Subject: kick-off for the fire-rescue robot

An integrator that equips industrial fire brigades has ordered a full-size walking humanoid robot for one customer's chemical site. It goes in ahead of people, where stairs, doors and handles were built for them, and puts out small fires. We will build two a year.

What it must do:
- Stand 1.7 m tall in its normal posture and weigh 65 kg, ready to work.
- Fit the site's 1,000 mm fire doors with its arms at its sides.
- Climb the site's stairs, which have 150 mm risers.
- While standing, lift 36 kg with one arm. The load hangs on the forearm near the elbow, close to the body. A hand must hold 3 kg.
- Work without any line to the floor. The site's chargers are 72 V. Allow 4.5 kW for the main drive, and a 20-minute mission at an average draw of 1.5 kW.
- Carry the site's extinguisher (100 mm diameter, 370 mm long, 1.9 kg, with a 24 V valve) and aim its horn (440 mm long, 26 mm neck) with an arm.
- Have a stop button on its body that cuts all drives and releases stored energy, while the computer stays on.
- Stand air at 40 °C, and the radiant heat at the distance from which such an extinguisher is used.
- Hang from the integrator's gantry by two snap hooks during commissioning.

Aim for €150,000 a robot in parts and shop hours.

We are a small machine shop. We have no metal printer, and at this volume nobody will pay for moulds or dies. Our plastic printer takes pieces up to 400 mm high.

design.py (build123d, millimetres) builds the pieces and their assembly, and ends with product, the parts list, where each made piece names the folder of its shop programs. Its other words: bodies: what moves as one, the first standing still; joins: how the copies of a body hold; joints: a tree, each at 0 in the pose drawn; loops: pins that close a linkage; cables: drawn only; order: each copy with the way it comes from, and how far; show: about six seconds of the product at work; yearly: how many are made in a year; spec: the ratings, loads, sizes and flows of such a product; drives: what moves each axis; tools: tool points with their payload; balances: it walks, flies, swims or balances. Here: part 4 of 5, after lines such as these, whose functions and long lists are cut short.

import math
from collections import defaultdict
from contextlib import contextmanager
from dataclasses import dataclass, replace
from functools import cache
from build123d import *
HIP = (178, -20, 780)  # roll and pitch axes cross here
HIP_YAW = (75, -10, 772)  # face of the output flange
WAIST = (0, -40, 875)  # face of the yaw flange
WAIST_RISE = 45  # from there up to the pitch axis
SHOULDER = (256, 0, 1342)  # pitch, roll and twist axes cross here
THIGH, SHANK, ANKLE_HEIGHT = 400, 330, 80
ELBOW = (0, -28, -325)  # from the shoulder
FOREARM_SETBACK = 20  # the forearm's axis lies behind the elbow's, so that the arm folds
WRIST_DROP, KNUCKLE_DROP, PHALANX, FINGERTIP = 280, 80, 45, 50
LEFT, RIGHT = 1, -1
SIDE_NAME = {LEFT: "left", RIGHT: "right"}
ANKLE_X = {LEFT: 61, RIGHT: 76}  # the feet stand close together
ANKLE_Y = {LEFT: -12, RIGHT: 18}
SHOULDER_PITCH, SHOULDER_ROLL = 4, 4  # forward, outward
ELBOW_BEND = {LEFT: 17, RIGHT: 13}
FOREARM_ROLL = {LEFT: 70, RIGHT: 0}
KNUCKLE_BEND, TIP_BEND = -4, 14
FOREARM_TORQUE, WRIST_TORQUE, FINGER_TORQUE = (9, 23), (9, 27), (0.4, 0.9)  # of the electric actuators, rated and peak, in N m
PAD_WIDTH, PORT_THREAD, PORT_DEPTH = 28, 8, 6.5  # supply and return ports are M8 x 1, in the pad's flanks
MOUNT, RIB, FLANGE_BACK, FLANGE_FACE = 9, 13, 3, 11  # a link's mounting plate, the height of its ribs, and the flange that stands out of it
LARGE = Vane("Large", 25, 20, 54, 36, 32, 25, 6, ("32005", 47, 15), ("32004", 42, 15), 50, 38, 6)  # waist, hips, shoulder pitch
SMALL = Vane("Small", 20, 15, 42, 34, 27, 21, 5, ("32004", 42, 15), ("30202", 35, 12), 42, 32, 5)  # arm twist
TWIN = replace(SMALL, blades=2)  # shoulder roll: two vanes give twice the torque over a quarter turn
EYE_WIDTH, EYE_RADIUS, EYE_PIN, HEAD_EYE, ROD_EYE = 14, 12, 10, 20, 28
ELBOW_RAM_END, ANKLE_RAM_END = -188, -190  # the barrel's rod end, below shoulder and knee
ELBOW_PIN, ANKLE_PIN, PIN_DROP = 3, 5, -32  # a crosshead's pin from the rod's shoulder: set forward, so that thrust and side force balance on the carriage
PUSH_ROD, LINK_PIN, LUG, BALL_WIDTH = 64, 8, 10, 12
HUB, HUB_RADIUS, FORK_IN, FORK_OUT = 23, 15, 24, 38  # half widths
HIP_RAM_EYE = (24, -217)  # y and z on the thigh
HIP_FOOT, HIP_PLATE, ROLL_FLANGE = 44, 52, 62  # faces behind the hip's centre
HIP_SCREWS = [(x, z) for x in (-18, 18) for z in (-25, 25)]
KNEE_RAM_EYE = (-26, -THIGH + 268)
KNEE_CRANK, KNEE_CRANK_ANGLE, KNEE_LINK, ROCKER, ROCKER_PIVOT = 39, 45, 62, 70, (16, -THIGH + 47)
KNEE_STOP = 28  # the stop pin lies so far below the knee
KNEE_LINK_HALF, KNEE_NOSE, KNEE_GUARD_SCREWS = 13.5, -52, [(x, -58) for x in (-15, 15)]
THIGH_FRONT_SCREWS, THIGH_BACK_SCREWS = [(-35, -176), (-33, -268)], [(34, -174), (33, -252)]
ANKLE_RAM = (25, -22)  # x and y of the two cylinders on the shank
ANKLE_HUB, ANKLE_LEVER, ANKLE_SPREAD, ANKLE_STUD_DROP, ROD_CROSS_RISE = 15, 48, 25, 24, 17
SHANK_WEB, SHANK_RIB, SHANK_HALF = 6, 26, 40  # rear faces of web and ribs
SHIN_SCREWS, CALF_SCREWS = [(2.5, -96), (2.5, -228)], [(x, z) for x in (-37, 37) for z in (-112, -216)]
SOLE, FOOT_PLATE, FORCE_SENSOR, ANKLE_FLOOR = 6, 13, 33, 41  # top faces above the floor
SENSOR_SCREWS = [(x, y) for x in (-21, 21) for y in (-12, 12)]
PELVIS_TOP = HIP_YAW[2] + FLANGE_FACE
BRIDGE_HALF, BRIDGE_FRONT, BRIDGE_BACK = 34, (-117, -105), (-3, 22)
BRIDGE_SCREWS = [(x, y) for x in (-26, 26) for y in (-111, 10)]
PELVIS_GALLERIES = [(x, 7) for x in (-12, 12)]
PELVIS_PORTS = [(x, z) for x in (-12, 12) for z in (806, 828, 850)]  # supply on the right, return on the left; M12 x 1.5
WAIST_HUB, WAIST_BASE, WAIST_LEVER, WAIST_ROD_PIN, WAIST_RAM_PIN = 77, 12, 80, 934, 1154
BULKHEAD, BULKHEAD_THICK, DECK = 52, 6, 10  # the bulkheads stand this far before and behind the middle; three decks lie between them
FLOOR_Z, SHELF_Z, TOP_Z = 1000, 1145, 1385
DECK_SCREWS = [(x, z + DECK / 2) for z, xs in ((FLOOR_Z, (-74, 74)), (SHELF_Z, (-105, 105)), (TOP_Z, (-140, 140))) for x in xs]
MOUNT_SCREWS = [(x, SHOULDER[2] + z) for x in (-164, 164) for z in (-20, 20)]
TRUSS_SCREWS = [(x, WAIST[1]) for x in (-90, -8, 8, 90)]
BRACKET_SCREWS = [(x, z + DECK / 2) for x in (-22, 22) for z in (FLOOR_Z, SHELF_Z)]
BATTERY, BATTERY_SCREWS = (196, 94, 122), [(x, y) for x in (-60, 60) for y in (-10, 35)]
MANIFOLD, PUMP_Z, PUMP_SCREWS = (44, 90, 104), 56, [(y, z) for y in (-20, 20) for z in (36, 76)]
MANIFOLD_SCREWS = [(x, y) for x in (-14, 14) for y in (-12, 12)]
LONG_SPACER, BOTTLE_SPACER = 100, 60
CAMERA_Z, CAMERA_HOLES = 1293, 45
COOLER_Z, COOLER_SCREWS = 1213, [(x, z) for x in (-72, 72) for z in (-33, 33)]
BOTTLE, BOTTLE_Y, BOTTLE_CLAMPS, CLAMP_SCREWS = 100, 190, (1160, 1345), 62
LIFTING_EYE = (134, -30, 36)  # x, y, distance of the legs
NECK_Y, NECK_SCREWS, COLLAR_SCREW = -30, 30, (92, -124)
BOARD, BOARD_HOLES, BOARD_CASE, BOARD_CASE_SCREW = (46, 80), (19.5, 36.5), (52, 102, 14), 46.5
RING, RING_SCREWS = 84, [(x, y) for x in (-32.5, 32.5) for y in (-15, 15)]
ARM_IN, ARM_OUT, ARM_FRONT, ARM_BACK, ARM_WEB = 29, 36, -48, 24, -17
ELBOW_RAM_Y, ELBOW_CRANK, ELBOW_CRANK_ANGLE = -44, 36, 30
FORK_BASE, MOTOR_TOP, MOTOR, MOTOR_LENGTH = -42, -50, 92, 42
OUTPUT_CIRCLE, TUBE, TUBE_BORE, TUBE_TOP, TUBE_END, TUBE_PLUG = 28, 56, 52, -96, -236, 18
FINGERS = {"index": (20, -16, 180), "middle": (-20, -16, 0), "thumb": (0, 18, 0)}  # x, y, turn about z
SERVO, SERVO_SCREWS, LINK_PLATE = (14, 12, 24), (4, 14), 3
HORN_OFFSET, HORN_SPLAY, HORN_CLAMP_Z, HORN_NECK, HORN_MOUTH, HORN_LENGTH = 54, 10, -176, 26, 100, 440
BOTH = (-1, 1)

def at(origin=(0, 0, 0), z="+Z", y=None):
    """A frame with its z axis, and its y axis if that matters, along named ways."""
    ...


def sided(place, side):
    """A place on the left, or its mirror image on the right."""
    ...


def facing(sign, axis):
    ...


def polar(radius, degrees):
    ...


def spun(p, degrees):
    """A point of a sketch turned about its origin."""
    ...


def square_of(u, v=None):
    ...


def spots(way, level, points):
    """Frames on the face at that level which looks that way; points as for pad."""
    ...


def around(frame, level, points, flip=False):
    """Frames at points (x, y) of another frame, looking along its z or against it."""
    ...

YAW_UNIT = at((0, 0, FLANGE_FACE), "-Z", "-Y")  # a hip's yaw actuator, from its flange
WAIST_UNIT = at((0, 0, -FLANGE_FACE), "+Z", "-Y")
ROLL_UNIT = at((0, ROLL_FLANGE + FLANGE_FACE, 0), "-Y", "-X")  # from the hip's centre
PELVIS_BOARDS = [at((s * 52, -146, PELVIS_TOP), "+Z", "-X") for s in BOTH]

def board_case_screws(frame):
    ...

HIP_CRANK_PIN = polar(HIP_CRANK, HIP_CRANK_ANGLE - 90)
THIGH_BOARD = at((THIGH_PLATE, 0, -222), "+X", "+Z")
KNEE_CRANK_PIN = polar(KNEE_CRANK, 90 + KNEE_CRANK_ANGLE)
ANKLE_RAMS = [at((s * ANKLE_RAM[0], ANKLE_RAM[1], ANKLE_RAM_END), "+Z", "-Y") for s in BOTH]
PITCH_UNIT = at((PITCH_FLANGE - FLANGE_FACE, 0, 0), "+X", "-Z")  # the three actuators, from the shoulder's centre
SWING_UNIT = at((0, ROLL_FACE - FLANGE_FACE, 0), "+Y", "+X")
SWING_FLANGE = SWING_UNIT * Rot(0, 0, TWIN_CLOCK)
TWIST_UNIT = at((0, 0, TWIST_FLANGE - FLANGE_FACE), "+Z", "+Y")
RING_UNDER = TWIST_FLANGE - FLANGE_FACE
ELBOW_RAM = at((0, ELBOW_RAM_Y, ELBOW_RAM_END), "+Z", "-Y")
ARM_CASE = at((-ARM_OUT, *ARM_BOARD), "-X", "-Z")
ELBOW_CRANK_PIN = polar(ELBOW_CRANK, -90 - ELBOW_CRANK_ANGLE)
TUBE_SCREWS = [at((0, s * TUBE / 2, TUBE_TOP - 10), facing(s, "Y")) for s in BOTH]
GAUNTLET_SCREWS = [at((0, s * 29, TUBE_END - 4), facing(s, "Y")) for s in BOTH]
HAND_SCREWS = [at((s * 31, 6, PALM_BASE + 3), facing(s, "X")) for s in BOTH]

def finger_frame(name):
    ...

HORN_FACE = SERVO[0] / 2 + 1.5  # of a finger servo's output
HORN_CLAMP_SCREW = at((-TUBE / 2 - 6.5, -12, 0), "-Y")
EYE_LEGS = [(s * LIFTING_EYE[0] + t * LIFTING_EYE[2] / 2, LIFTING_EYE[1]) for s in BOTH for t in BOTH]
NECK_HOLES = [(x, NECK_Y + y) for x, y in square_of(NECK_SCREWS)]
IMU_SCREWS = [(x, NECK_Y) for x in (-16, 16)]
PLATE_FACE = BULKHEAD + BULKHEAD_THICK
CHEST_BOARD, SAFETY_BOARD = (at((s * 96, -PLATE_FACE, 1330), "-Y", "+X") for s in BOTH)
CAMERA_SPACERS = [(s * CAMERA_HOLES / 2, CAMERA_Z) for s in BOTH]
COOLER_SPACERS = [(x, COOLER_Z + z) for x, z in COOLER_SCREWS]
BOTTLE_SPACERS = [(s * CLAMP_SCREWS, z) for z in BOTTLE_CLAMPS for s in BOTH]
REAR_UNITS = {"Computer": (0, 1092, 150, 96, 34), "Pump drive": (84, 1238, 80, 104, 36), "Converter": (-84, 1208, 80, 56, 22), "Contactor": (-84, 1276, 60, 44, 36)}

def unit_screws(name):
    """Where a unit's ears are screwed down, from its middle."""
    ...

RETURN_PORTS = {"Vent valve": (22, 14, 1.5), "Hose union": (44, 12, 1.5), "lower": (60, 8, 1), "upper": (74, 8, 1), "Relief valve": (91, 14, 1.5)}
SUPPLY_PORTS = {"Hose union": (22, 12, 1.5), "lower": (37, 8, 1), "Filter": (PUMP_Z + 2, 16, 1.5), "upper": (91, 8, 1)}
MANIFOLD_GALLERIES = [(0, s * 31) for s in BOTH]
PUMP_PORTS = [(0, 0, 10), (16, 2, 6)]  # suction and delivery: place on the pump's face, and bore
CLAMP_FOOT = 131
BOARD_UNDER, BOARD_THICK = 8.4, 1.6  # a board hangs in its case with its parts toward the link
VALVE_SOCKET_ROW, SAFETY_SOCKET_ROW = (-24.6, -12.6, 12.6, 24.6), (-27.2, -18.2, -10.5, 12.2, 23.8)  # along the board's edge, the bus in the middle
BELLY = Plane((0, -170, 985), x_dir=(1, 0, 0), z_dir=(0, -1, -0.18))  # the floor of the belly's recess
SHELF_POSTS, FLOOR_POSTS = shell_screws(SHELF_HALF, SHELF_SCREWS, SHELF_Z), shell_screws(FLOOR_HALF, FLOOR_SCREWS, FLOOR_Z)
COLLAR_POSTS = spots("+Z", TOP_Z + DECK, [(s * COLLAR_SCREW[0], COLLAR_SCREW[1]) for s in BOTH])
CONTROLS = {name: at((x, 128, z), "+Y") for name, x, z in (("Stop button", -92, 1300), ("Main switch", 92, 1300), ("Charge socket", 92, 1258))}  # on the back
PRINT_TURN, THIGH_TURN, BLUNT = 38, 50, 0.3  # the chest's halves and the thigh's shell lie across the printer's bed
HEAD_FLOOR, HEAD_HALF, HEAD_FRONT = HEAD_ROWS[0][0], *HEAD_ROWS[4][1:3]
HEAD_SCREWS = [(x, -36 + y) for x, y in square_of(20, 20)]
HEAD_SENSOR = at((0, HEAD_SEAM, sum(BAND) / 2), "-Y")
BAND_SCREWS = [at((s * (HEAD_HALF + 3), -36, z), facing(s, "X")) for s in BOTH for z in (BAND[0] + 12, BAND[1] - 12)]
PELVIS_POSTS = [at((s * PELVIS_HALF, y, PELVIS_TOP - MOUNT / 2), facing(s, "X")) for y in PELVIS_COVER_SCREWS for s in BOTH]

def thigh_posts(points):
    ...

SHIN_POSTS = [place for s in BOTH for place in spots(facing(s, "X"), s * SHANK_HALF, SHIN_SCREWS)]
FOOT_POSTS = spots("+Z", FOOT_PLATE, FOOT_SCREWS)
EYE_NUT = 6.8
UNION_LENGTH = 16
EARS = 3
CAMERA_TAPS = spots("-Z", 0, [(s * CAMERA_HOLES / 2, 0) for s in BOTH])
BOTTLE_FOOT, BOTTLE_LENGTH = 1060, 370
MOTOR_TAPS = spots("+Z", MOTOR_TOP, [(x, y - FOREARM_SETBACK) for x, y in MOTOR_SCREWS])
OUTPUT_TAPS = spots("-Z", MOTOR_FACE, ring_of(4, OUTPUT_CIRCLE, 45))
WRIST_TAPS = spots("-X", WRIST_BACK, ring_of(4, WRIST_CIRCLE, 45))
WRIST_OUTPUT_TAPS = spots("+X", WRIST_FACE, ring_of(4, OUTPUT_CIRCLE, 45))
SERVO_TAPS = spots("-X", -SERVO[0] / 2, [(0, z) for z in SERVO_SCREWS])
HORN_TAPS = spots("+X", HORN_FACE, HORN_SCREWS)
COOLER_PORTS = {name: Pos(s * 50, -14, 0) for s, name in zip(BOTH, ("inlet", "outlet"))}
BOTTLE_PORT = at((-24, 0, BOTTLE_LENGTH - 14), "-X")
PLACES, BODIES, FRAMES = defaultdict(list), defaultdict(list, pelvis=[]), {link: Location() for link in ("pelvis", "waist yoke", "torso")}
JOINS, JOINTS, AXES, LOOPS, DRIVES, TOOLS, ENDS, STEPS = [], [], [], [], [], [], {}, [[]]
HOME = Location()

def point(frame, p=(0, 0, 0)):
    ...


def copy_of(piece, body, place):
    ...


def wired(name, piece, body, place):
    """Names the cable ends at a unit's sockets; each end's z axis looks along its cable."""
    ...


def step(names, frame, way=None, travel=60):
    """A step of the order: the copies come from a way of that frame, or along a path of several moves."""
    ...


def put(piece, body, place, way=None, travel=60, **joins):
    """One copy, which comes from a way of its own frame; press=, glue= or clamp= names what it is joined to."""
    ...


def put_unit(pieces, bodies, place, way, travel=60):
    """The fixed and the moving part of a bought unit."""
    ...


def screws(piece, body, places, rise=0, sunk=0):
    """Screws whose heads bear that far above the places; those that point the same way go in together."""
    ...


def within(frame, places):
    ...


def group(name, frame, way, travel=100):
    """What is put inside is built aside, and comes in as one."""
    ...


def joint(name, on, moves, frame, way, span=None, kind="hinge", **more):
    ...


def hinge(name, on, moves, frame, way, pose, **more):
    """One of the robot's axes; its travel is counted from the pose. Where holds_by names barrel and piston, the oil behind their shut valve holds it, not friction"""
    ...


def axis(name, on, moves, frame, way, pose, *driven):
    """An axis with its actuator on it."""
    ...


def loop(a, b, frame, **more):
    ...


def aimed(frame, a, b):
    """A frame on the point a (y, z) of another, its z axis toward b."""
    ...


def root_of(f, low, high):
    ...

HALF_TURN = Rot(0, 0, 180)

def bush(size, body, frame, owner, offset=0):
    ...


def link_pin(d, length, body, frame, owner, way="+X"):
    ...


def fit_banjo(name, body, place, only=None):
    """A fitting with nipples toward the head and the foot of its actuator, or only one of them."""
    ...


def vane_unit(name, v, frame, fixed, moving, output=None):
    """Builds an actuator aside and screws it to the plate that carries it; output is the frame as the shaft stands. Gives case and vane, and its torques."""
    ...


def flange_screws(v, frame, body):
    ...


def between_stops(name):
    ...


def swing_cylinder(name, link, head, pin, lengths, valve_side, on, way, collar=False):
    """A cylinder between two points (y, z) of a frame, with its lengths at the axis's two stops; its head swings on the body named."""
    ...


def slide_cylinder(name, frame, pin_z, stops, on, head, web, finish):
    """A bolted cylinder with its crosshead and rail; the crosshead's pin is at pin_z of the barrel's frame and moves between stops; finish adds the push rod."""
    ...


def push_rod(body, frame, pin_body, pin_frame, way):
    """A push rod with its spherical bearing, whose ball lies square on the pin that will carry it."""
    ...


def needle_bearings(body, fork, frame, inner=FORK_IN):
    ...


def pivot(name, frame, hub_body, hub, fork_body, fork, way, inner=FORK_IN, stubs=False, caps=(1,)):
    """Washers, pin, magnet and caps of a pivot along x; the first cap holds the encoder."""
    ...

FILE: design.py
def board(name, body, frame, side=LEFT, piece="Valve board", case="Board case"):
    face = frame * at((0, 0, BOARD_UNDER), "-Z")
    with group(name, frame, "+Z", 30):
        put(case, body, frame)
        put(piece, body, face, "+Z", 30)
        screws("Tapping screw 2.2x6.5", body, around(face, BOARD_THICK, square_of(*BOARD_HOLES)))
    screws("Screw M3x12", body, board_case_screws(frame), BOARD_CASE[2] - 8)
    row = VALVE_SOCKET_ROW if piece == "Valve board" else SAFETY_SOCKET_ROW
    for socket, y in [*enumerate(row, 1), ("in", -2.2), ("out", 2.2)]:  # two leads are crimped into the bus plug
        ENDS[f"{name} {socket}"] = body, face * at((-BOARD[0] / 2, side * y, BOARD_THICK + 2.4), "-X")


# ---------------------------------------------------------------- legs


def stance(side):
    """Angles of a leg whose foot stands flat: inward lean, hip, knee."""
    across, back, down = HIP[0] - ANKLE_X[side], ANKLE_Y[side] - HIP[1], HIP[2] - ANKLE_HEIGHT
    reach = math.hypot(across, back, down)
    knee = math.acos((reach**2 - THIGH**2 - SHANK**2) / (2 * THIGH * SHANK))
    hip = math.asin(SHANK * math.sin(knee) / reach) - math.asin(back / reach)
    return math.degrees(math.atan2(across, down)), math.degrees(hip), math.degrees(knee)


def build_foot(side, who, cross, foot):
    """Gives the copies of the ankle's base and of its cross."""
    body, floor, cross_body = f"{who} foot", foot * Pos(0, 0, -ANKLE_HEIGHT), f"{who} ankle cross"
    plate = put("Foot plate", body, floor)
    put("Force sensor", body, floor, "+Z")
    wired(f"{who} force sensor", "Force sensor", body, floor)
    screws("Screw M5x10", body, within(floor, spots("-Z", SOLE + 4, SENSOR_SCREWS)))
    put("Sole", body, floor, "-Z", glue=plate)
    base = put("Ankle base", body, foot, "+Z")
    screws("Screw M5x16", body, within(floor, spots("+Z", ANKLE_FLOOR, SENSOR_SCREWS)))
    needle_bearings(body, base, foot * Rot(0, 0, 90), ANKLE_HUB + 1)
    cross_copy = put("Ankle cross", cross_body, cross, "+Z")
    pivot(f"{who} ankle roll", foot * Rot(0, 0, 90), cross_body, cross_copy, body, base, "+Y", ANKLE_HUB + 1, True)
    put("Foot cover", body, floor, "+Z", 100)
    screws("Screw M3x16", body, within(floor, FOOT_POSTS), 11, 20)
    return base, cross_copy


def ankle_linkage(s, dorsi, roll):
    """For the cylinder on side s of the shank: z of its crosshead's pin in the barrel's frame, and that pin as seen from the foot's stud."""
    stud = Pos(0, 0, -SHANK) * Rot(-dorsi, 0, 0) * Rot(0, roll, 0) * Pos(s * ANKLE_SPREAD, -ANKLE_LEVER, -ANKLE_STUD_DROP)
    seen = lambda z: (stud.inverse() * ANKLE_RAMS[s > 0] * Pos(0, ANKLE_PIN, z)).position
    z = root_of(lambda z: math.hypot(math.hypot(seen(z).X, seen(z).Z) - ROD_CROSS_RISE, seen(z).Y) - PUSH_ROD, -30, -115)
    return z, seen(z)


def build_shank(side, who, shank, lean, dorsi):
    """The shank with its cylinders and foot; gives the shank's copy."""
    body, cross = f"{who} shank", shank * Pos(0, 0, -SHANK) * Rot(-dorsi, 0, 0)
    foot = cross * Rot(0, -side * lean, 0)
    FRAMES.update({body: shank, f"{who} foot": foot})
    skeleton = put("Shank skeleton", body, shank)
    needle_bearings(body, skeleton, cross)
    bush(f"{EYE_PIN}x{EYE_WIDTH}", body, shank * Pos(0, *KNEE_CRANK_PIN), skeleton)
    link_pin(EYE_PIN, 60, body, shank * Pos(0, 0, -KNEE_STOP), skeleton)
    links, by = [], []
    for s, ram in zip(BOTH, within(shank, ANKLE_RAMS)):
        name, stud = f"{who} {'outer' if s == side else 'inner'} ankle", foot * Pos(s * ANKLE_SPREAD, -ANKLE_LEVER, -ANKLE_STUD_DROP)
        pin_z, top = ankle_linkage(s, dorsi, -side * lean)
        stops = [ankle_linkage(s, pitch, roll)[0] for pitch in between_stops("ankle pitch") for roll in between_stops("ankle roll")]
        rolled = stud * Rot(0, math.degrees(math.atan2(top.X, top.Z)), 0)
        rod_frame = aimed(rolled, (0, ROD_CROSS_RISE), (top.Y, math.hypot(top.X, top.Z)))

        def finish(head, moving, pin):
            rod_copy = push_rod(name + " push rod", rod_frame, moving, pin, "-Z")
            link_pin(LINK_PIN, 22, moving, pin, head)
            with group(name + " cross joint", rod_frame, "-Z", 30):
                joint_copy = put("Rod cross", name + " rod cross", rolled)
                bush(f"{LINK_PIN}x{LUG}", name + " rod cross", rolled * Pos(0, 0, ROD_CROSS_RISE), joint_copy)
                bush(f"{LINK_PIN}x15", name + " rod cross", rolled * Rot(0, 0, 90), joint_copy)
            link_pin(LINK_PIN, 22, name + " push rod", rod_frame, rod_copy)
            loop(name + " push rod", moving, pin, type="ball")

        by.append(slide_cylinder(name, ram, pin_z, stops, body, "Ankle crosshead", SHANK_WEB - ANKLE_RAM[1], finish))
        links.append((name, stud, rod_frame))
    with group(f"{who} foot", cross, "-Z"):
        base, cross_copy = build_foot(side, who, cross, foot)
    pivot(f"{who} ankle pitch", shank * Pos(0, 0, -SHANK), f"{who} ankle cross", cross_copy, body, skeleton, "+Y", stubs=True, caps=(side,))
    hinge(f"{who} ankle pitch", body, f"{who} ankle cross", cross, "-X", dorsi, holds_by=by[0])  # both cylinders together, 420 to 540 N m
    hinge(f"{who} ankle roll", f"{who} ankle cross", f"{who} foot", cross, facing(-side, "Y"), lean, holds_by=by[1])  # one against the other, 200 to 250 N m
    for name, stud, rod_frame in links:
        link_pin(LINK_PIN, 30, f"{who} foot", stud * Pos(0, 2, 0), base, "-Y")
        joint(name + " rod roll", f"{who} foot", name + " rod cross", stud, "+Y")
        joint(name + " rod pitch", name + " rod cross", name + " push rod", rod_frame, "+X")
    return skeleton


def knee_linkage(bend):
    """y and z on the thigh of the shank's crank pin, and of the pin that rod, rocker and link share."""
    crank = tuple(a + b for a, b in zip(spun(KNEE_CRANK_PIN, bend), (0, -THIGH)))
    span = math.dist(crank, ROCKER_PIVOT)
    toward = math.degrees(math.atan2(crank[1] - ROCKER_PIVOT[1], crank[0] - ROCKER_PIVOT[0]) - math.acos((ROCKER**2 + span**2 - KNEE_LINK**2) / (2 * ROCKER * span)))
    return crank, tuple(a + b for a, b in zip(ROCKER_PIVOT, polar(ROCKER, toward)))

def build_leg(side):
    who = SIDE_NAME[side]
    lean, hip, knee = stance(side)
    yaw = sided(Pos(HIP_YAW), side)
    block = sided(Pos(HIP) * Rot(0, lean, 0), side)
    thigh = block * Rot(-hip, 0, 0)
    shank = thigh * Pos(0, 0, -THIGH) * Rot(knee, 0, 0)
    yoke_body, block_body, body, shank_body = (f"{who} {link}" for link in ("hip yoke", "hip block", "thigh", "shank"))
    yaw_unit, roll_unit = yaw * YAW_UNIT, sided(Pos(HIP) * ROLL_UNIT, side)
    FRAMES.update({yoke_body: yaw, block_body: block, body: thigh})

    axis(f"{who} hip yaw", "pelvis", yoke_body, yaw, facing(side, "Z"), 0, *vane_unit(f"{who} hip yaw", LARGE, yaw_unit, "pelvis", yoke_body), 230)
    put(f"{who.title()} hip yoke", yoke_body, yaw, "-Z")
    flange_screws(LARGE, yaw_unit, yoke_body)
    turned_by = block * sided(ROLL_UNIT, side)
    axis(f"{who} hip roll", yoke_body, block_body, block, facing(-side, "Y"), -lean, *vane_unit(f"{who} hip roll", LARGE, roll_unit, yoke_body, block_body, turned_by), 230)
    put("Hip plate", block_body, block, "-Y")
    flange_screws(LARGE, turned_by, block_body)

    crank, shared = knee_linkage(knee)
    hip_lengths = [math.dist(HIP_RAM_EYE, spun(HIP_CRANK_PIN, angle)) for angle in between_stops("hip pitch")]
    knee_lengths = [math.dist(KNEE_RAM_EYE, knee_linkage(angle)[1]) for angle in between_stops("knee")]
    rocker, link, hip_pin = aimed(thigh, ROCKER_PIVOT, shared), aimed(thigh, crank, shared), spun(HIP_CRANK_PIN, hip)
    with group(f"{who} leg", block, [(0, -6, 0), (side * 300, 0, 0)]):
        skeleton = put("Thigh skeleton", body, thigh)
        needle_bearings(body, skeleton, thigh)
        needle_bearings(body, skeleton, shank)
        hip_by = swing_cylinder(f"{who} hip", thigh, HIP_RAM_EYE, hip_pin, hip_lengths, 1, body, ([(0, 6, 20), (0, 100, 0)],), collar=True)
        link_pin(EYE_PIN, 60, body, thigh * Pos(0, *HIP_RAM_EYE), skeleton)
        knee_by = swing_cylinder(f"{who} knee", thigh, KNEE_RAM_EYE, shared, knee_lengths, -1, body, ([(0, -6, -20), (0, -100, 0)],))
        link_pin(EYE_PIN, 60, body, thigh * Pos(0, *KNEE_RAM_EYE), skeleton)
        with group(f"{who} knee rocker", rocker, "-Z"):
            rocker_copy = put("Knee rocker", f"{who} knee rocker", rocker)
            for s in BOTH:
                bush(f"{EYE_PIN}x{EYE_WIDTH}", f"{who} knee rocker", rocker, rocker_copy, s * (FORK_IN - 0.2 - EYE_WIDTH / 2))
        link_pin(EYE_PIN, 60, body, rocker, skeleton)
        with group(f"{who} knee link", link, "-Z"):
            link_copy = put("Knee link", f"{who} knee link", link)
            for s in BOTH:
                bush(f"{EYE_PIN}x6", f"{who} knee link", link * Pos(0, 0, KNEE_LINK), link_copy, s * (KNEE_LINK_HALF - 3))
        link_pin(EYE_PIN, 40, f"{who} knee rocker", rocker * Pos(0, 0, ROCKER), rocker_copy)
        with group(shank_body, shank, "-Z"):
            shank_copy = build_shank(side, who, shank, lean, knee - hip)
        pivot(f"{who} knee", thigh * Pos(0, 0, -THIGH), shank_body, shank_copy, body, skeleton, "+Y", caps=(side,))
        link_pin(EYE_PIN, 26, f"{who} knee link", link, link_copy)
        put("Knee guard", shank_body, shank, "-Y")
        screws("Button screw M4x10", shank_body, within(shank, spots("-Y", KNEE_NOSE - 4, KNEE_GUARD_SCREWS)))
        put(f"{who.title()} shin shell", shank_body, shank, "-Y", 100)
        screws("Button screw M4x10", shank_body, within(shank, SHIN_POSTS), 4, 20)
        put("Calf cover", shank_body, shank, "+Y")
        screws("Button screw M3x8", shank_body, within(shank, spots("+Y", SHANK_RIB + 3, CALF_SCREWS)))
        board(f"{who} thigh board", body, thigh * sided(THIGH_BOARD, side) * Rot(0, 0, 90 - 90 * side), side)
        block_copy = put("Hip block", block_body, block, "+Z")
        pivot(f"{who} hip pitch", thigh, block_body, block_copy, body, skeleton, "-Y", caps=(side,))
        link_pin(EYE_PIN, 24, block_body, block * Pos(0, *HIP_CRANK_PIN), block_copy)
    screws("Screw M6x16", block_body, within(block, spots("-Y", HIP_FOOT, HIP_SCREWS)), 0, 60)

    spread = {f"{who} hip roll": 12, f"{who} hip yaw": 15, f"{who} shoulder roll": 60}  # the leg lifts beside the pelvis cover, the arm out of its way
    hinge(f"{who} hip pitch", block_body, body, thigh, "-X", hip, holds_by=hip_by, after=spread)  # it pulls 350 N m at mid travel, 160 with the thigh fully raised
    hinge(f"{who} knee", body, shank_body, shank, "+X", knee, holds_by=knee_by, after=spread)  # it pulls 330 N m at mid travel, 175 fully folded
    joint(f"{who} knee rocker", body, f"{who} knee rocker", rocker, "+X")
    joint(f"{who} knee link", f"{who} knee rocker", f"{who} knee link", rocker * Pos(0, 0, ROCKER), "+X")
    loop(f"{who} hip rod", block_body, block * Pos(0, *HIP_CRANK_PIN))
    loop(f"{who} knee link", shank_body, link)
    loop(f"{who} knee rod", f"{who} knee rocker", rocker * Pos(0, 0, ROCKER))


def dress_thigh(side):
    who = SIDE_NAME[side]
    body = f"{who} thigh"
    for piece, turn, way, holes in (("shell", THIGH_TURN, "-Y", THIGH_FRONT_SCREWS), ("back", 0, "+Y", THIGH_BACK_SCREWS)):
        put(f"{who.title()} thigh {piece}", body, FRAMES[body] * Rot(0, -side * turn, 0), way, 120)
        screws("Button screw M4x10", body, within(FRAMES[body], thigh_posts(holes)), 4, 45)


# ---------------------------------------------------------------- arms


def build_finger(who, name, palm):
    """Two servos and the phalanx between them; gives the tip's body, its frame and its screws."""
    _, y, turn = FINGERS[name]
    curl = -math.copysign(1, y) * (-1 if turn else 1)
    finger, root = f"{who} {name}", palm * finger_frame(name)
    phalanx = root * Rot(curl * KNUCKLE_BEND, 0, 0)
    elbow = phalanx * Pos(0, 0, -PHALANX)
    tip, second = elbow * Rot(curl * TIP_BEND, 0, 0), Pos(HORN_FACE - SERVO[0] / 2, 0, 0) * HALF_TURN
    hand, bone, end = f"{who} hand", finger + " phalanx", finger + " tip"
    with group(finger, root, "-Z"):
        put("Phalanx", bone, phalanx)
        first_servo = [copy_of("Finger servo", hand, root), copy_of("Finger servo output", bone, phalanx)]
        step(first_servo, root, "-X", 20)
        screws("Screw M2x6", bone, within(phalanx, HORN_TAPS), LINK_PLATE)
        second_servo = [copy_of("Finger servo", bone, elbow * second), copy_of("Finger servo output", end, tip * second)]
        step(second_servo, root, "-X", 20)
        screws("Screw M2x6", bone, within(elbow * second, SERVO_TAPS), LINK_PLATE)
    screws("Screw M2x6", hand, within(root, SERVO_TAPS), LINK_PLATE)
    axis(finger + " knuckle", hand, bone, root, facing(curl, "X"), KNUCKLE_BEND, first_servo, *FINGER_TORQUE, 90)
    axis(finger + " fingertip", bone, end, elbow, facing(curl, "X"), TIP_BEND, second_servo, *FINGER_TORQUE, 90)
    wired(finger + " knuckle", "Finger servo", hand, root)
    wired(finger + " fingertip", "Finger servo", bone, elbow * second)
    FRAMES[bone] = phalanx
    return end, tip, within(tip * second, HORN_TAPS)


def build_forearm(side, who, fork):
    """From the fork to the fingertips; gives the fork's copy."""
    fork_body, body, hand = f"{who} elbow fork", f"{who} forearm", f"{who} hand"
    motor = fork * Pos(0, FOREARM_SETBACK, 0)
    arm = motor * Rot(0, 0, side * FOREARM_ROLL[side])
    palm = arm * Pos(0, 0, -WRIST_DROP)
    FRAMES.update({fork_body: fork, body: arm, hand: palm})
    fork_copy = put("Forearm fork", fork_body, fork)
    needle_bearings(fork_body, fork_copy, fork)
    roll_by = [copy_of("Forearm actuator", fork_body, motor), copy_of("Forearm output", body, arm)]
    step(roll_by, motor, "-Z")
    wired(f"{who} forearm", "Forearm actuator", fork_body, motor)
    wired(f"{who} wrist", "Wrist actuator", body, palm)
    screws("Screw M4x14", fork_body, within(motor, MOTOR_TAPS), FORK_BASE - MOTOR_TOP)
    put("Forearm flange", body, arm, "-Z")
    screws("Screw M4x12", body, within(arm, OUTPUT_TAPS), 6)
    tube = put("Forearm tube", body, arm, "-Z")
    screws("Button screw M3x6", body, within(arm, TUBE_SCREWS))
    if side == RIGHT:
        ring = arm * Pos(0, 0, HORN_CLAMP_Z)
        with group("horn", arm, "-Z"):
            put("Horn", body, ring * Pos(-HORN_OFFSET, 0, 0), "-Z", clamp=put("Horn clamp", body, ring, clamp=tube))
        screws("Screw M4x25", body, [ring * HORN_CLAMP_SCREW])
        ENDS["horn"] = body, ring * Pos(-HORN_OFFSET, 0, 18)
    put("Gauntlet", body, arm, "-Z", 100)
    with group(hand, arm, "-Z", 80):
        put("Wrist bracket", body, arm, glue=tube)
        wrist_by = put_unit(["Wrist actuator", "Wrist output"], [body, hand], palm, "-Z")
        screws("Screw M3x12", body, within(palm, WRIST_TAPS), 6)
        with group(f"{who} palm", palm, "-Z"):
            palm_copy = put("Palm", hand, palm)
            tips = [build_finger(who, name, palm) for name in FINGERS]
        screws("Screw M3x12", hand, within(palm, WRIST_OUTPUT_TAPS), 6)
        put("Hand cover", hand, palm, "-Z", 200)
        screws("Button screw M3x10", hand, within(palm, HAND_SCREWS), 4)
        for end, tip, holes in tips:
            put("Fingertip", end, tip, "-Z")
            screws("Screw M2x6", end, holes, LINK_PLATE)
    screws("Button screw M3x10", body, within(arm, GAUNTLET_SCREWS), 4)
    axis(f"{who} forearm roll", fork_body, body, motor, facing(side, "Z"), FOREARM_ROLL[side], roll_by, *FOREARM_TORQUE, 170)
    axis(f"{who} wrist", body, hand, palm, "-X", 0, wrist_by, *WRIST_TORQUE, 170)
    TOOLS.append({"on": tube, "at": point(arm, (0, 0, TUBE_TOP - 10)), "payload_kg": 36})  # the arm's rated load hangs on the forearm, near the elbow
    TOOLS.append({"on": palm_copy, "at": point(palm, (0, 0, -KNUCKLE_DROP - PHALANX)), "payload_kg": 3})  # what the fingers carry
    return fork_copy


def elbow_linkage(bend):
    """y and z of the crosshead's pin and of the crank's pin, from the shoulder."""
    crank, y = tuple(a + b for a, b in zip(spun(ELBOW_CRANK_PIN, -bend), ELBOW[1:])), ELBOW_RAM_Y - ELBOW_PIN
    return (y, crank[1] + math.sqrt(PUSH_ROD**2 - (crank[0] - y) ** 2)), crank


def build_arm(side):
    who = SIDE_NAME[side]
    centre = sided(Pos(SHOULDER), side)
    bracket = centre * Rot(-SHOULDER_PITCH, 0, 0)
    arm = bracket * Rot(0, -side * SHOULDER_ROLL, 0)
    bend = ELBOW_BEND[side]
    fork = arm * Pos(ELBOW) * Rot(-bend, 0, 0)
    bracket_body, yoke_body, body, fork_body = (f"{who} {link}" for link in ("shoulder bracket", "shoulder yoke", "upper arm", "elbow fork"))
    pitch_flange, swing_unit, swing_flange, twist_unit = bracket * sided(PITCH_UNIT, side), arm * sided(SWING_UNIT, side), bracket * sided(SWING_FLANGE, side), arm * TWIST_UNIT
    FRAMES.update({bracket_body: bracket, yoke_body: arm, body: arm})
    slider, crank = elbow_linkage(bend)
    stops = [elbow_linkage(angle)[0][1] - ELBOW_RAM_END for angle in between_stops("elbow")]
    rod_frame, crank_frame = aimed(arm, slider, crank), fork * Pos(0, *ELBOW_CRANK_PIN)

    def finish(head, moving, pin):
        bush(f"{LINK_PIN}x{LUG}", moving, pin, head)
        link_pin(LINK_PIN, 22, f"{who} elbow push rod", rod_frame, push_rod(f"{who} elbow push rod", rod_frame, fork_body, crank_frame, "-Z"))

    put(f"{who.title()} shoulder bracket", bracket_body, bracket, facing(side, "X"))
    flange_screws(LARGE, pitch_flange, bracket_body)
    with group(f"{who} arm", arm, [(0, -6, 0), (side * 200, 0, 0)]):
        put("Arm ring", body, arm)
        twist = vane_unit(f"{who} arm twist", SMALL, twist_unit, body, yoke_body)
        with group(f"{who} upper arm", arm, "-Z", 150):
            frame_copy = put("Upper arm frame", body, arm)
            by = slide_cylinder(f"{who} elbow", arm * ELBOW_RAM, slider[1] - ELBOW_RAM_END, stops, body, "Elbow crosshead", ARM_WEB - ELBOW_RAM_Y, finish)
        screws("Screw M4x12", body, within(arm, spots("+Z", RING_UNDER + MOUNT - 4.2, RING_SCREWS)))
        put("Shoulder yoke", yoke_body, arm, "+Z")
        flange_screws(SMALL, twist_unit, yoke_body)
        roll = vane_unit(f"{who} shoulder roll", TWIN, swing_unit, yoke_body, bracket_body, swing_flange)
        board(f"{who} arm board", body, arm * sided(ARM_CASE, side) * Rot(0, 0, 90 - 90 * side), side, case="Arm board case")
        with group(f"{who} forearm", fork, "-Z"):
            fork_copy = build_forearm(side, who, fork)
        pivot(f"{who} elbow", fork, body, frame_copy, fork_body, fork_copy, "+Y", caps=(side, -side))
        link_pin(LINK_PIN, 60, fork_body, crank_frame, fork_copy)
    flange_screws(SMALL, swing_flange, bracket_body)
    axis(f"{who} shoulder roll", bracket_body, yoke_body, bracket, facing(-side, "Y"), SHOULDER_ROLL, *roll, 170)
    axis(f"{who} arm twist", yoke_body, body, arm, facing(side, "Z"), 0, *twist, 170)
    hinge(f"{who} elbow", body, fork_body, fork, "-X", bend, holds_by=by)  # it pulls 150 N m at mid travel, 75 at its ends
    joint(f"{who} elbow rod pitch", f"{who} elbow crosshead", f"{who} elbow push rod", rod_frame, "+X")
    loop(f"{who} elbow push rod", fork_body, crank_frame)


# ---------------------------------------------------------------- pelvis and torso

WAIST_AXIS = Pos(WAIST) * Pos(0, 0, WAIST_RISE)
PELVIS_USERS = {"supply": ("left pelvis", "right pelvis", "pelvis"), "return": ("right pelvis", "left pelvis", "pelvis")}  # of the bridge's ports, from below
WAIST_PINS = [(WAIST[1] - WAIST_LEVER, z) for z in (WAIST_RAM_PIN, WAIST_ROD_PIN)]


def build_pelvis():
    unit, yoke = Pos(WAIST) * WAIST_UNIT, Pos(WAIST)
    put("Pelvis plate", "pelvis", HOME)
    with group("bridge", HOME, "+Z", 120):
        bridge = put("Pelvis bridge", "pelvis", HOME)
        for place in spots("-Z", PELVIS_TOP, PELVIS_GALLERIES):
            put("Plug 8", "pelvis", place, "+Z", 20, press=bridge)
        for place, name in zip(spots("+Y", BRIDGE_BACK[1], PELVIS_PORTS), [f"{user} {line}" for line in ("supply", "return") for user in PELVIS_USERS[line]]):
            put("Hose union", "pelvis", place, "+Z", 20)
            ENDS[name] = "pelvis", place * Pos(0, 0, UNION_LENGTH)
        axis("waist yaw", "pelvis", "waist yoke", yoke, "+Z", 0, *vane_unit("waist yaw", LARGE, unit, "pelvis", "waist yoke"), 115)
    screws("Screw M6x20", "pelvis", spots("-Z", PELVIS_TOP - MOUNT, BRIDGE_SCREWS))
    for s, frame in zip(BOTH, PELVIS_BOARDS):
        board(f"{SIDE_NAME[s]} pelvis board", "pelvis", frame, s)


def build_waist():
    """Gives the copies of the waist's yoke and lug."""
    unit, yoke = Pos(WAIST) * WAIST_UNIT, Pos(WAIST)
    with group("waist yoke", yoke, "+Z"):
        yoke_copy = put("Waist yoke", "waist yoke", yoke)
        needle_bearings("waist yoke", yoke_copy, WAIST_AXIS, WAIST_HUB + 1)
        lug = put("Waist lug", "waist yoke", Pos(0, *WAIST_PINS[1]), "+Z")
        screws("Screw M6x16", "waist yoke", within(yoke, spots("-Z", 6.5, [(s * 22, -WAIST_LEVER) for s in BOTH])))
    flange_screws(LARGE, unit, "waist yoke")
    return yoke_copy, lug


def build_power_unit():
    base = Pos(0, 0, SHELF_Z + DECK)
    x, y, z = MANIFOLD[0] / 2, MANIFOLD[1] / 2, MANIFOLD[2]
    with group("power unit", base, "+Z"):
        manifold = put("Manifold", "torso", base)
        for place in within(base, spots("+Z", z, MANIFOLD_GALLERIES) + spots("-Z", 0, MANIFOLD_GALLERIES)):
            put("Plug 6", "torso", place, "+Z", 20, press=manifold)
        for u, v, d in PUMP_PORTS:
            put(f"O-ring {d}x1.5", "torso", base * at((x - 0.6, u, PUMP_Z + v), "+X"), "+Z", 10)
        put("Motor pump", "torso", base * at((x, 0, PUMP_Z), "+X"), "+Z")
        screws("Screw M6x45", "torso", within(base, spots("-X", 6.5 - x, PUMP_SCREWS)))
        put("Reservoir", "torso", base * at((-x, 0, PUMP_Z), "-X"), "+Z")
        put("Accumulator", "torso", base * Pos(0, 0, z), "+Z")
        for line, way, level, ports in (("return", "-Y", -y, RETURN_PORTS), ("supply", "+Y", y, SUPPLY_PORTS)):
            for name, (height, m, _) in ports.items():
                place = base * at((0, level, height), way, "+X")
                if m == PORT_THREAD:
                    fit_banjo(f"{name} {line}", "torso", place, "head" if name == "lower" else None)
                else:
                    put(name, "torso", place, "+Z")
            ENDS[f"manifold {line}"] = "torso", base * at((0, level, ports["Hose union"][0]), way) * Pos(0, 0, UNION_LENGTH)
    screws("Screw M5x18", "torso", spots("-Z", SHELF_Z, MANIFOLD_SCREWS))


def build_head():
    with group("head", HOME, "+Z"):
        skull = put("Skull", "torso", HOME)
        put("Head sensor", "torso", HEAD_SENSOR, "+Z")
        screws("Tapping screw 2.9x9.5", "torso", around(HEAD_SENSOR, EARS, [(s * 42, 0) for s in BOTH]))
        put("Face", "torso", HOME, "-Y", glue=skull)
        put("Visor", "torso", HOME, "-Y", 120)
        screws("Tapping screw 2.9x9.5", "torso", BAND_SCREWS, -0.3)
        put("Neck", "torso", HOME, "-Z")
        screws("Tapping screw 2.9x13", "torso", spots("-Z", HEAD_FLOOR - 4, HEAD_SCREWS))
    screws("Tapping screw 2.9x19", "torso", spots("-Z", TOP_Z, NECK_HOLES))


def build_torso():
    """Gives the truss's copy and the waist's cylinder."""
    front, rear = (lambda points, s=s: spots(facing(s, "Y"), s * PLATE_FACE, points) for s in BOTH)
    put("Floor deck", "torso", HOME)
    truss = put("Waist truss", "torso", WAIST_AXIS, "-Z")
    screws("Screw M5x16", "torso", spots("+Z", FLOOR_Z + DECK, TRUSS_SCREWS))
    put("Battery", "torso", Pos(0, 0, FLOOR_Z + DECK), "+Z")
    screws("Screw M5x16", "torso", spots("-Z", FLOOR_Z, BATTERY_SCREWS))
    with group("front bulkhead", HOME, "-Y"):
        put("Front bulkhead", "torso", HOME)
        with group("camera", HOME, "-Y"):
            camera = at((0, -PLATE_FACE - LONG_SPACER, CAMERA_Z), "-Y")
            put("Depth camera", "torso", camera)
            for place in within(camera, CAMERA_TAPS):
                put(f"Spacer M3x{LONG_SPACER}", "torso", place, "+Z", 20)
        screws("Screw M3x12", "torso", spots("+Y", -BULKHEAD, CAMERA_SPACERS))
    screws("Screw M5x14", "torso", front(DECK_SCREWS[:2]))
    with group("shelf", HOME, "+Y", 200):
        put("Shelf deck", "torso", HOME)
        build_power_unit()
    screws("Screw M5x14", "torso", front(DECK_SCREWS[2:4]))
    for side in BOTH:
        who, centre = SIDE_NAME[side], sided(Pos(SHOULDER), side)
        with group(f"{who} shoulder", HOME, facing(side, "X"), 150):
            put("Shoulder mount", "torso", centre * Rot(0, 0, 90 - 90 * side))
            turned_by = centre * Rot(-SHOULDER_PITCH, 0, 0) * sided(PITCH_UNIT, side)
            unit = vane_unit(f"{who} shoulder pitch", LARGE, centre * sided(PITCH_UNIT, side), "torso", f"{who} shoulder bracket", turned_by)
        axis(f"{who} shoulder pitch", "torso", f"{who} shoulder bracket", centre, "-X", SHOULDER_PITCH, *unit, 170)
    screws("Screw M5x16", "torso", front(MOUNT_SCREWS))
    with group("top", HOME, "+Z"):
        put("Top deck", "torso", HOME)
        put("Inertial unit", "torso", Pos(0, NECK_Y, TOP_Z + DECK), "+Z")
        screws("Screw M4x12", "torso", spots("+Z", TOP_Z + DECK + EARS, IMU_SCREWS))
        for s, legs in zip(BOTH, (EYE_LEGS[:2], EYE_LEGS[2:])):
            with group(f"{SIDE_NAME[s]} lifting eye", HOME, "+Z"):
                put("Lifting eye", "torso", Pos(s * LIFTING_EYE[0], LIFTING_EYE[1], TOP_Z - EYE_NUT - 2))
                step([copy_of("Nut M8", "torso", Pos(*leg, TOP_Z + DECK)) for leg in legs], HOME, "-Z", 40)
        step([copy_of("Nut M8", "torso", place) for place in spots("-Z", TOP_Z, EYE_LEGS)], HOME, "-Z", 20)
        build_head()
    screws("Screw M5x14", "torso", front(DECK_SCREWS[4:]))
    put("Rear bulkhead", "torso", HOME, "+Y")
    screws("Screw M5x14", "torso", rear(DECK_SCREWS))
    screws("Screw M5x16", "torso", rear(MOUNT_SCREWS))
    bracket = put("Waist bracket", "torso", HOME, "-Y", 150)
    screws("Screw M5x25", "torso", front(BRACKET_SCREWS), 8)
    head, foot = ((y - WAIST[1], z - WAIST[2] - WAIST_RISE) for y, z in WAIST_PINS)
    by = swing_cylinder("waist", HOME, *WAIST_PINS, [math.dist(spun(head, angle), foot) for angle in between_stops("waist pitch")], -1, "torso", ("-Y",))
    link_pin(EYE_PIN, 30, "torso", Pos(0, *WAIST_PINS[0]), bracket)
    for name, (x, z, *_) in REAR_UNITS.items():
        place = at((x, PLATE_FACE, z), "+Y")
        put(name, "torso", place, "+Z")
        screws("Screw M4x8", "torso", around(place, EARS, unit_screws(name)))
    board("chest board", "torso", CHEST_BOARD)
    board("safety board", "torso", SAFETY_BOARD, RIGHT, piece="Safety board")  # its sockets count from the left
    for m, length, places in ((4, LONG_SPACER, front(COOLER_SPACERS)), (5, BOTTLE_SPACER, rear(BOTTLE_SPACERS))):
        step([copy_of(f"Spacer M{m}x{length}", "torso", place) for place in places], places[0], "+Z", 20)
    cooler = at((0, -PLATE_FACE - LONG_SPACER, COOLER_Z), "-Y")
    put("Cooler", "torso", cooler, "+Z")
    ENDS.update({f"cooler {name}": ("torso", cooler * port * at((0, 0, -12), "-Z")) for name, port in COOLER_PORTS.items()})
    screws("Screw M4x12", "torso", front(COOLER_SPACERS), LONG_SPACER + EARS)
    return truss, by


def dress_torso():
    turned_back = Rot(0, 0, -PRINT_TURN)
    for side in BOTH:
        put(f"{SIDE_NAME[side].title()} skirt", "torso", HOME, facing(side, "X"), 200)
    screws("Button screw M4x10", "torso", FLOOR_POSTS, 4, 20)
    front = copy_of("Chest front", "torso", turned_back)
    step([front], HOME, "-Y", 250)
    put("Belly panel", "torso", BELLY.location, "+Z", glue=front)
    with group("back", HOME, "+Y", 200):
        put("Chest back", "torso", turned_back)
        for name, place in CONTROLS.items():
            put(name, "torso", place, "+Z")
            put("Button nut", "torso", place * at((0, 0, -14), "-Z"), "+Z", 30)
    screws("Button screw M4x10", "torso", SHELF_POSTS, 4, 20)
    screws("Screw M4x30", "torso", COLLAR_POSTS, 24, 20)
    clamps = [put("Bottle clamp", "torso", Pos(0, 0, z), "+Y") for z in BOTTLE_CLAMPS]
    screws("Screw M5x30", "torso", spots("+Y", CLAMP_FOOT + 7, BOTTLE_SPACERS))
    bottle = put("Extinguisher", "torso", Pos(0, BOTTLE_Y, BOTTLE_FOOT), "+Z", 400)
    ENDS["extinguisher outlet"] = "torso", Pos(0, BOTTLE_Y, BOTTLE_FOOT) * BOTTLE_PORT
    JOINS.extend([clamp, bottle, "clamp"] for clamp in clamps)
    screws("Screw M5x20", "torso", [at((10, BOTTLE_Y + BOTTLE / 2 + 10, z), "+X") for z in BOTTLE_CLAMPS])


def build_robot():
    build_pelvis()
    for side in BOTH:
        build_leg(side)
    put("Pelvis cover", "pelvis", HOME, "-Y", 200)
    screws("Button screw M4x10", "pelvis", PELVIS_POSTS, 4, 20)
    for side in BOTH:
        dress_thigh(side)
    yoke, lug = build_waist()
    with group("torso", HOME, "+Z", 200):
        truss, by = build_torso()
    pivot("waist pitch", WAIST_AXIS, "torso", truss, "waist yoke", yoke, "+Y", WAIST_HUB + 1, True, (LEFT, RIGHT))
    link_pin(EYE_PIN, 30, "waist yoke", Pos(0, *WAIST_PINS[1]), lug)
    hinge("waist pitch", "waist yoke", "torso", WAIST_AXIS, "+X", 0, holds_by=by)  # it pushes 825 N m upright, 590 fully bowed
    loop("waist rod", "waist yoke", Pos(0, *WAIST_PINS[1]))
    dress_torso()
    for side in BOTH:
        build_arm(side)


build_robot()

# ---------------------------------------------------------------- hoses and leads

# Oil, 21 MPa, 11 L/min: motor pump > filter > manifold and accumulator. Supply and return run from valve to valve: manifold > shoulder pitch > shoulder roll > elbow > arm twist;
#   manifold > waist pitch > waist yaw; manifold > pelvis bridge > hip roll > hip yaw > hip > knee > outer ankle > inner ankle. The legs' return passes the cooler.
# Milled limbs can't hold the oil ways of printed ones, so hoses run along them
# The main switch wakes the battery, and the capped socket charges it through its protection.
# 72 V, 70 A: fused battery > contactor, first pole > pump drive > motor pump.
# 24 V, 50 A: battery > converter > contactor, second pole, a fuse for each arm > forearm actuator (10 A) > wrist actuator (8 A) > finger servos (0.5 A each); these have driver and encoder built in.
# 24 V, 10 A, with CAN, which a stop leaves on: converter > computer > its six fused ports: each leg (pelvis board > thigh board > force sensor), each arm (arm board > forearm's bus),
#   chest (safety board > chest board > inertial unit), and the pump drive's logic. Each CAN line ends in a plug with 120 ohms. Both cameras are on the computer's USB, 5 V 0.7 A.
# Valve boards: one bridge (24 V, 0.3 A) and one eight-core lead for each servo valve; it also carries 5 V and the signals of two pressure sensors and of the encoder, which plugs into the valve.
# Safety board: the stop button feeds the contactor's coil (0.2 A) and the vent valve (0.5 A), so a stop cuts every drive and dumps the pressure; it switches the fan (0.33 A) and the extinguisher's valve (0.4 A).
# The joints have no brakes: a shut valve holds its axis.
# Hoses and leads are tied to each link that they pass, and sleeved where they cross an edge; ties and sleeves are left out

MAIN_HOSE, LEG_HOSE, HOSE = 13, 7, 6  # outside diameters
POWER, SUPPLY, BUS, VALVE_LEAD, SIGNAL, FINGER_LEAD = 8, 6, 4, 3, 2, 1.5  # PTFE leads; the first two have cores of 6 and of 2.5 to 4 square mm

# Hoses of the trunk, and the one from the extinguisher to its horn
OIL_WAYS = [
    (MAIN_HOSE, "manifold supply", "pelvis supply", {"torso": [(-50, 114, 1146), (-110, 73, 1045), (-198, 77, 980), (-159, 34, 906)], "pelvis": [(-59, 90, 882)]}),
    (MAIN_HOSE, "cooler outlet", "pelvis return", {"torso": [(63, -98, 1173), (126, -58, 1105), (123, 68, 1036), (200, 68, 965), (158, 31, 899)], "pelvis": [(61, 90, 885)]}),
    (MAIN_HOSE, "manifold return", "cooler inlet", {"torso": [(-6, -82, 1199)]}),
    (MAIN_HOSE, "extinguisher outlet", "horn", {"torso": [(-139, 181, 1428), (-189, 141, 1324)], "right shoulder yoke": [(-40, 90, -33)], "right upper arm": [(-52, 38, -179), (-66, -27, -352)]}),
    (HOSE, "upper supply head", "left shoulder pitch supply foot", {"torso": [(79, 43, 1259)]}),
    (HOSE, "upper supply foot", "right shoulder pitch supply foot", {"torso": [(-44, 44, 1252), (-113, -15, 1293)]}),
    (HOSE, "upper return head", "left shoulder pitch return foot", {"torso": [(86, -41, 1283)]}),
    (HOSE, "upper return foot", "right shoulder pitch return foot", {"torso": [(-75, -38, 1248), (-108, 14, 1290)]}),
    (HOSE, "lower supply head", "waist supply head", {"torso": [(35, 45, 1183), (44, 26, 1175), (41, -58, 1170)]}),
    (HOSE, "waist supply foot", "waist yaw supply head", {"torso": [(38, -71, 966)], "waist yoke": [(41, -76, 886)], "pelvis": [(39, -78, 865), (22, -79, 850)]}),
    (HOSE, "lower return head", "waist return head", {"torso": [(53, -55, 1192), (32, -95, 1140), (-9, -101, 1122), (-21, -116, 1108)]}),
    (HOSE, "waist return foot", "waist yaw return head", {"torso": [(-41, -64, 946)], "pelvis": [(-39, -75, 868)]}),
]
# Leads of the trunk
TRUNK_WAYS = [
    (POWER, "battery main", "contactor battery", {"torso": [(-155, 58, 1163)]}),
    (POWER, "contactor drive", "pump drive supply", {"torso": [(3, 74, 1343)]}),
    (POWER, "pump drive motor", "motor pump phases", {"torso": [(149, 69, 1211)]}),
    (SUPPLY, "battery auxiliary", "converter battery", {"torso": [(-131, 48, 1113)]}),
    (SUPPLY, "converter contactor", "contactor converter", {"torso": [(-156, 65, 1247)]}),
    (SUPPLY, "converter computer", "computer supply", {"torso": [(-22, 72, 1184)]}),
    (SUPPLY, "contactor left arm", "left forearm left", {"torso": [(-3, 46, 1361), (129, 43, 1366), (195, 16, 1388)], "left shoulder bracket": [(-1, 12, 41), (15, 23, 39), (17, 46, 35), (17, 59, 35), (18, 69, 30)], "left shoulder yoke": [(22, 81, 13), (28, 80, -6)], "left upper arm": [(44, 29, -106), (32, 41, -201), (38, -3, -269)], "left elbow fork": [(70, 9, -41)]}),
    (SUPPLY, "contactor right arm", "right forearm right", {"torso": [(-149, 38, 1369)], "right shoulder bracket": [(10, 16, 39), (-9, 24, 37), (-17, 44, 35), (-17, 61, 34), (-20, 70, 27)], "right shoulder yoke": [(-29, 80, 5), (-28, 80, -35)], "right upper arm": [(-29, 31, -114), (-28, 31, -213)], "right elbow fork": [(-48, 1, 10), (-60, 16, -29), (-64, 20, -57)]}),
    (BUS, "computer left arm", "left arm board in", {"torso": [(142, 64, 1205), (166, 54, 1300), (216, 7, 1287)], "left upper arm": [(-69, 91, -97)]}),
    (BUS, "computer left leg", "left pelvis board in", {"torso": [(24, 53, 982), (48, 6, 943)], "pelvis": [(37, -14, 873), (54, -97, 810)]}),
    (BUS, "computer right arm", "right arm board in", {"torso": [(-180, 51, 1284), (-192, 24, 1307), (-223, -16, 1270)], "right upper arm": [(61, 67, -84)]}),
    (BUS, "computer right leg", "right pelvis board in", {"torso": [(-23, 51, 980), (-36, 3, 945)], "waist yoke": [(-41, -6, 876)], "pelvis": [(-36, -48, 841), (-56, -92, 814)]}),
    (BUS, "computer chest", "safety board in", {"torso": [(20, 54, 1202), (38, 32, 1241)]}),
    (BUS, "safety board out", "chest board in", {"torso": [(78, -71, 1279), (10, -69, 1303)]}),
    (VALVE_LEAD, "chest board out", "inertial unit bus", {"torso": [(-69, -34, 1277), (-56, -13, 1393)]}),
    (VALVE_LEAD, "computer drive", "pump drive bus", {"torso": [(57, 77, 1165)]}),
    (BUS, "computer camera", "depth camera data", {"torso": [(121, 54, 1096), (103, -56, 1191), (45, -119, 1270)]}),
    (BUS, "computer head", "head sensor data", {"torso": [(-36, 77, 1273), (-58, -1, 1387), (-20, -45, 1451), (-77, -52, 1466), (-88, -52, 1545), (-84, -53, 1566), (-60, -53, 1570)]}),
    (VALVE_LEAD, "chest board 1", "right shoulder pitch lead", {"torso": [(-136, -50, 1280), (-194, -33, 1285)]}),
    (VALVE_LEAD, "chest board 3", "waist lead", {"torso": [(-59, -102, 1256)]}),
    (VALVE_LEAD, "chest board 4", "left shoulder pitch lead", {"torso": [(-33, -84, 1283), (104, -55, 1283), (190, -33, 1288)]}),
    (VALVE_LEAD, "left pelvis board 3", "waist yaw lead", {"pelvis": [(38, -96, 856)]}),
    (SIGNAL, "waist yaw encoder", "waist yaw angle", {"pelvis": [(0, -67, 783)]}),
    (SIGNAL, "waist pitch encoder", "waist angle", {"torso": [(41, -94, 1011), (23, -139, 1021)]}),
    (VALVE_LEAD, "safety board 1", "stop button contacts", {"torso": [(55, -64, 1272), (8, 30, 1271)]}),
    (VALVE_LEAD, "safety board 2", "contactor coil", {"torso": [(53, -60, 1279), (35, -50, 1270), (6, -36, 1266), (-33, 10, 1263), (-56, 46, 1240)]}),
    (VALVE_LEAD, "safety board 3", "vent valve coil", {"torso": [(80, -72, 1274), (4, -101, 1193)]}),
    (VALVE_LEAD, "safety board 4", "cooler fan", {"torso": [(19, -133, 1276)]}),

    (VALVE_LEAD, "safety board 5", "extinguisher coil", {"torso": [(89, -57, 1286), (88, -17, 1303), (5, 46, 1404), (0, 85, 1415)]}),
    (VALVE_LEAD, "main switch lead", "battery switch", {"torso": [(126, 72, 1158)]}),
    (BUS, "charge socket lead", "battery charge", {"torso": [(127, 96, 1180)]}),
]
# The left leg; the right one is its mirror image, in which supply and return change places
LEG_WAYS = [
    (LEG_HOSE, "hip yaw supply foot", "hip supply foot", {"pelvis": [(51, -86, 896), (100, -84, 914), (127, -26, 878), (183, 2, 899)], "thigh": [(52, -16, 105), (71, 37, 44)]}),
    (LEG_HOSE, "hip yaw return foot", "hip return foot", {"pelvis": [(113, -41, 869)], "thigh": [(35, 20, 110), (62, 32, -13), (-9, 56, -57), (-22, 56, -83)]}),
    (LEG_HOSE, "pelvis supply", "hip roll supply foot", {"hip yoke": [(2, 163, -16)]}),
    (LEG_HOSE, "hip roll supply head", "hip yaw supply head", {"hip yoke": [(4, 54, -30), (14, -14, -52)], "pelvis": [(80, -76, 741), (58, -53, 794)]}),
    (LEG_HOSE, "pelvis return", "hip roll return foot", {"hip yoke": [(-27, 152, 49)]}),
    (LEG_HOSE, "hip roll return head", "hip yaw return head", {"pelvis": [(114, 36, 805), (127, -25, 776)]}),
    (LEG_HOSE, "hip supply head", "knee supply head", {"thigh": [(48, 39, -189), (82, -2, -173), (44, -41, -159)]}),
    (LEG_HOSE, "hip return head", "knee return head", {"thigh": [(-33, 44, -181), (-49, 17, -188), (-49, -19, -161), (-32, -46, -167)]}),
    (LEG_HOSE, "knee supply foot", "outer ankle supply head", {"thigh": [(31, -50, -254), (66, -16, -260), (71, 3, -291)], "shank": [(62, -1, -41)]}),
    (LEG_HOSE, "knee return foot", "outer ankle return head", {"thigh": [(-23, -47, -279), (16, -8, -298), (58, 6, -328)], "shank": [(53, -11, -32), (37, -55, -54), (9, -59, -81)]}),
    (HOSE, "inner ankle supply foot", "outer ankle supply foot", {"shank": [(3, -50, -183), (37, -48, -184)]}),
    (HOSE, "inner ankle return foot", "outer ankle return foot", {"shank": [(-42, -33, -196), (-5, -33, -199)]}),
    (BUS, "pelvis board out", "thigh board in", {"pelvis": [(93, -67, 847), (139, -10, 873), (186, 11, 895)], "thigh": [(64, 36, 64), (41, 23, -24)]}),
    (VALVE_LEAD, "pelvis board 1", "hip roll lead", {"pelvis": [(115, -24, 807)], "hip yoke": [(31, 55, 31)]}),
    (VALVE_LEAD, "pelvis board 2", "hip yaw lead", {"pelvis": [(70, -82, 786)]}),
    (VALVE_LEAD, "thigh board 4", "hip lead", {"thigh": [(32, 43, -192)]}),
    (VALVE_LEAD, "thigh board 3", "knee lead", {"thigh": [(73, 39, -193), (66, -14, -201), (31, -57, -170)]}),
    (VALVE_LEAD, "thigh board 1", "outer ankle lead", {"thigh": [(41, 48, -229), (44, 64, -248), (47, 8, -403)]}),
    (VALVE_LEAD, "thigh board 2", "inner ankle lead", {"thigh": [(56, 44, -263)], "shank": [(40, 8, -18), (22, -46, -75)]}),
    (VALVE_LEAD, "thigh board out", "force sensor bus", {"thigh": [(55, 51, -238), (34, 20, -401)], "shank": [(27, 29, -74), (21, 16, -172), (21, 25, -287)], "foot": [(35, 33, -37), (16, 50, -55)]}),
    (SIGNAL, "hip yaw encoder", "hip yaw angle", {"pelvis": [(75, -53, 864)]}),
    (SIGNAL, "hip roll encoder", "hip roll angle", {"hip yoke": [(60, 144, 8)]}),
    (SIGNAL, "hip pitch encoder", "hip angle", {"thigh": [(17, 59, -75)]}),
    (SIGNAL, "knee encoder", "knee angle", {"thigh": [(11, -75, -282)]}),
    (SIGNAL, "ankle pitch encoder", "outer ankle angle", {"shank": [(38, -25, -247)]}),
    (SIGNAL, "ankle roll encoder", "inner ankle angle", {"shank": [(-22, 32, -288), (-2, -20, -243)]}),
]
# The left arm, mirrored likewise
ARM_WAYS = [
    (HOSE, "shoulder pitch supply head", "shoulder roll supply head", {"torso": [(195, 23, 1297)], "shoulder bracket": [(-27, 50, -47), (10, 72, -2), (51, 65, 1)], "shoulder yoke": [(62, 38, -15)]}),
    (HOSE, "shoulder pitch return head", "shoulder roll return head", {"torso": [(204, -10, 1303)], "shoulder bracket": [(-32, 47, -41), (-13, 72, -12), (31, 58, 19)]}),
    # Two slack loops in front of the arm take its twist
    (HOSE, "shoulder roll supply foot", "elbow supply head", {"shoulder yoke": [(46, -84, -30)], "upper arm": [(30, -98, -58)]}),
    (HOSE, "shoulder roll return foot", "elbow return head", {"shoulder yoke": [(16, -72, 16)], "upper arm": [(-30, -96, -64)]}),
    (HOSE, "elbow supply foot", "arm twist supply foot", {"upper arm": [(21, -43, -176), (19, -7, -178), (-14, 27, -139)]}),
    (HOSE, "elbow return foot", "arm twist return foot", {"upper arm": [(-22, -52, -175), (-24, -30, -187), (-19, -8, -177), (16, 27, -127)]}),
    (VALVE_LEAD, "arm board 1", "shoulder roll lead", {"upper arm": [(-26, 39, -79)], "shoulder yoke": [(29, 52, -18)]}),
    (VALVE_LEAD, "arm board 2", "arm twist lead", {"upper arm": [(-34, 28, -54)]}),
    (VALVE_LEAD, "arm board 3", "elbow lead", {"upper arm": [(-35, 48, -120), (-22, -18, -133), (-25, -61, -94)]}),
    (VALVE_LEAD, "arm board out", "forearm bus", {"upper arm": [(-16, 23, -215)]}),
    (SIGNAL, "shoulder pitch encoder", "shoulder pitch angle", {"torso": [(115, 0, 1299)]}),
    (SIGNAL, "shoulder roll encoder", "shoulder roll angle", {"shoulder yoke": [(38, -45, 0)]}),
    (SIGNAL, "arm twist encoder", "arm twist angle", {"upper arm": [(0, 38, -127)]}),
    (SIGNAL, "elbow encoder", "elbow angle", {"elbow fork": [(55, -21, 14)]}),
]
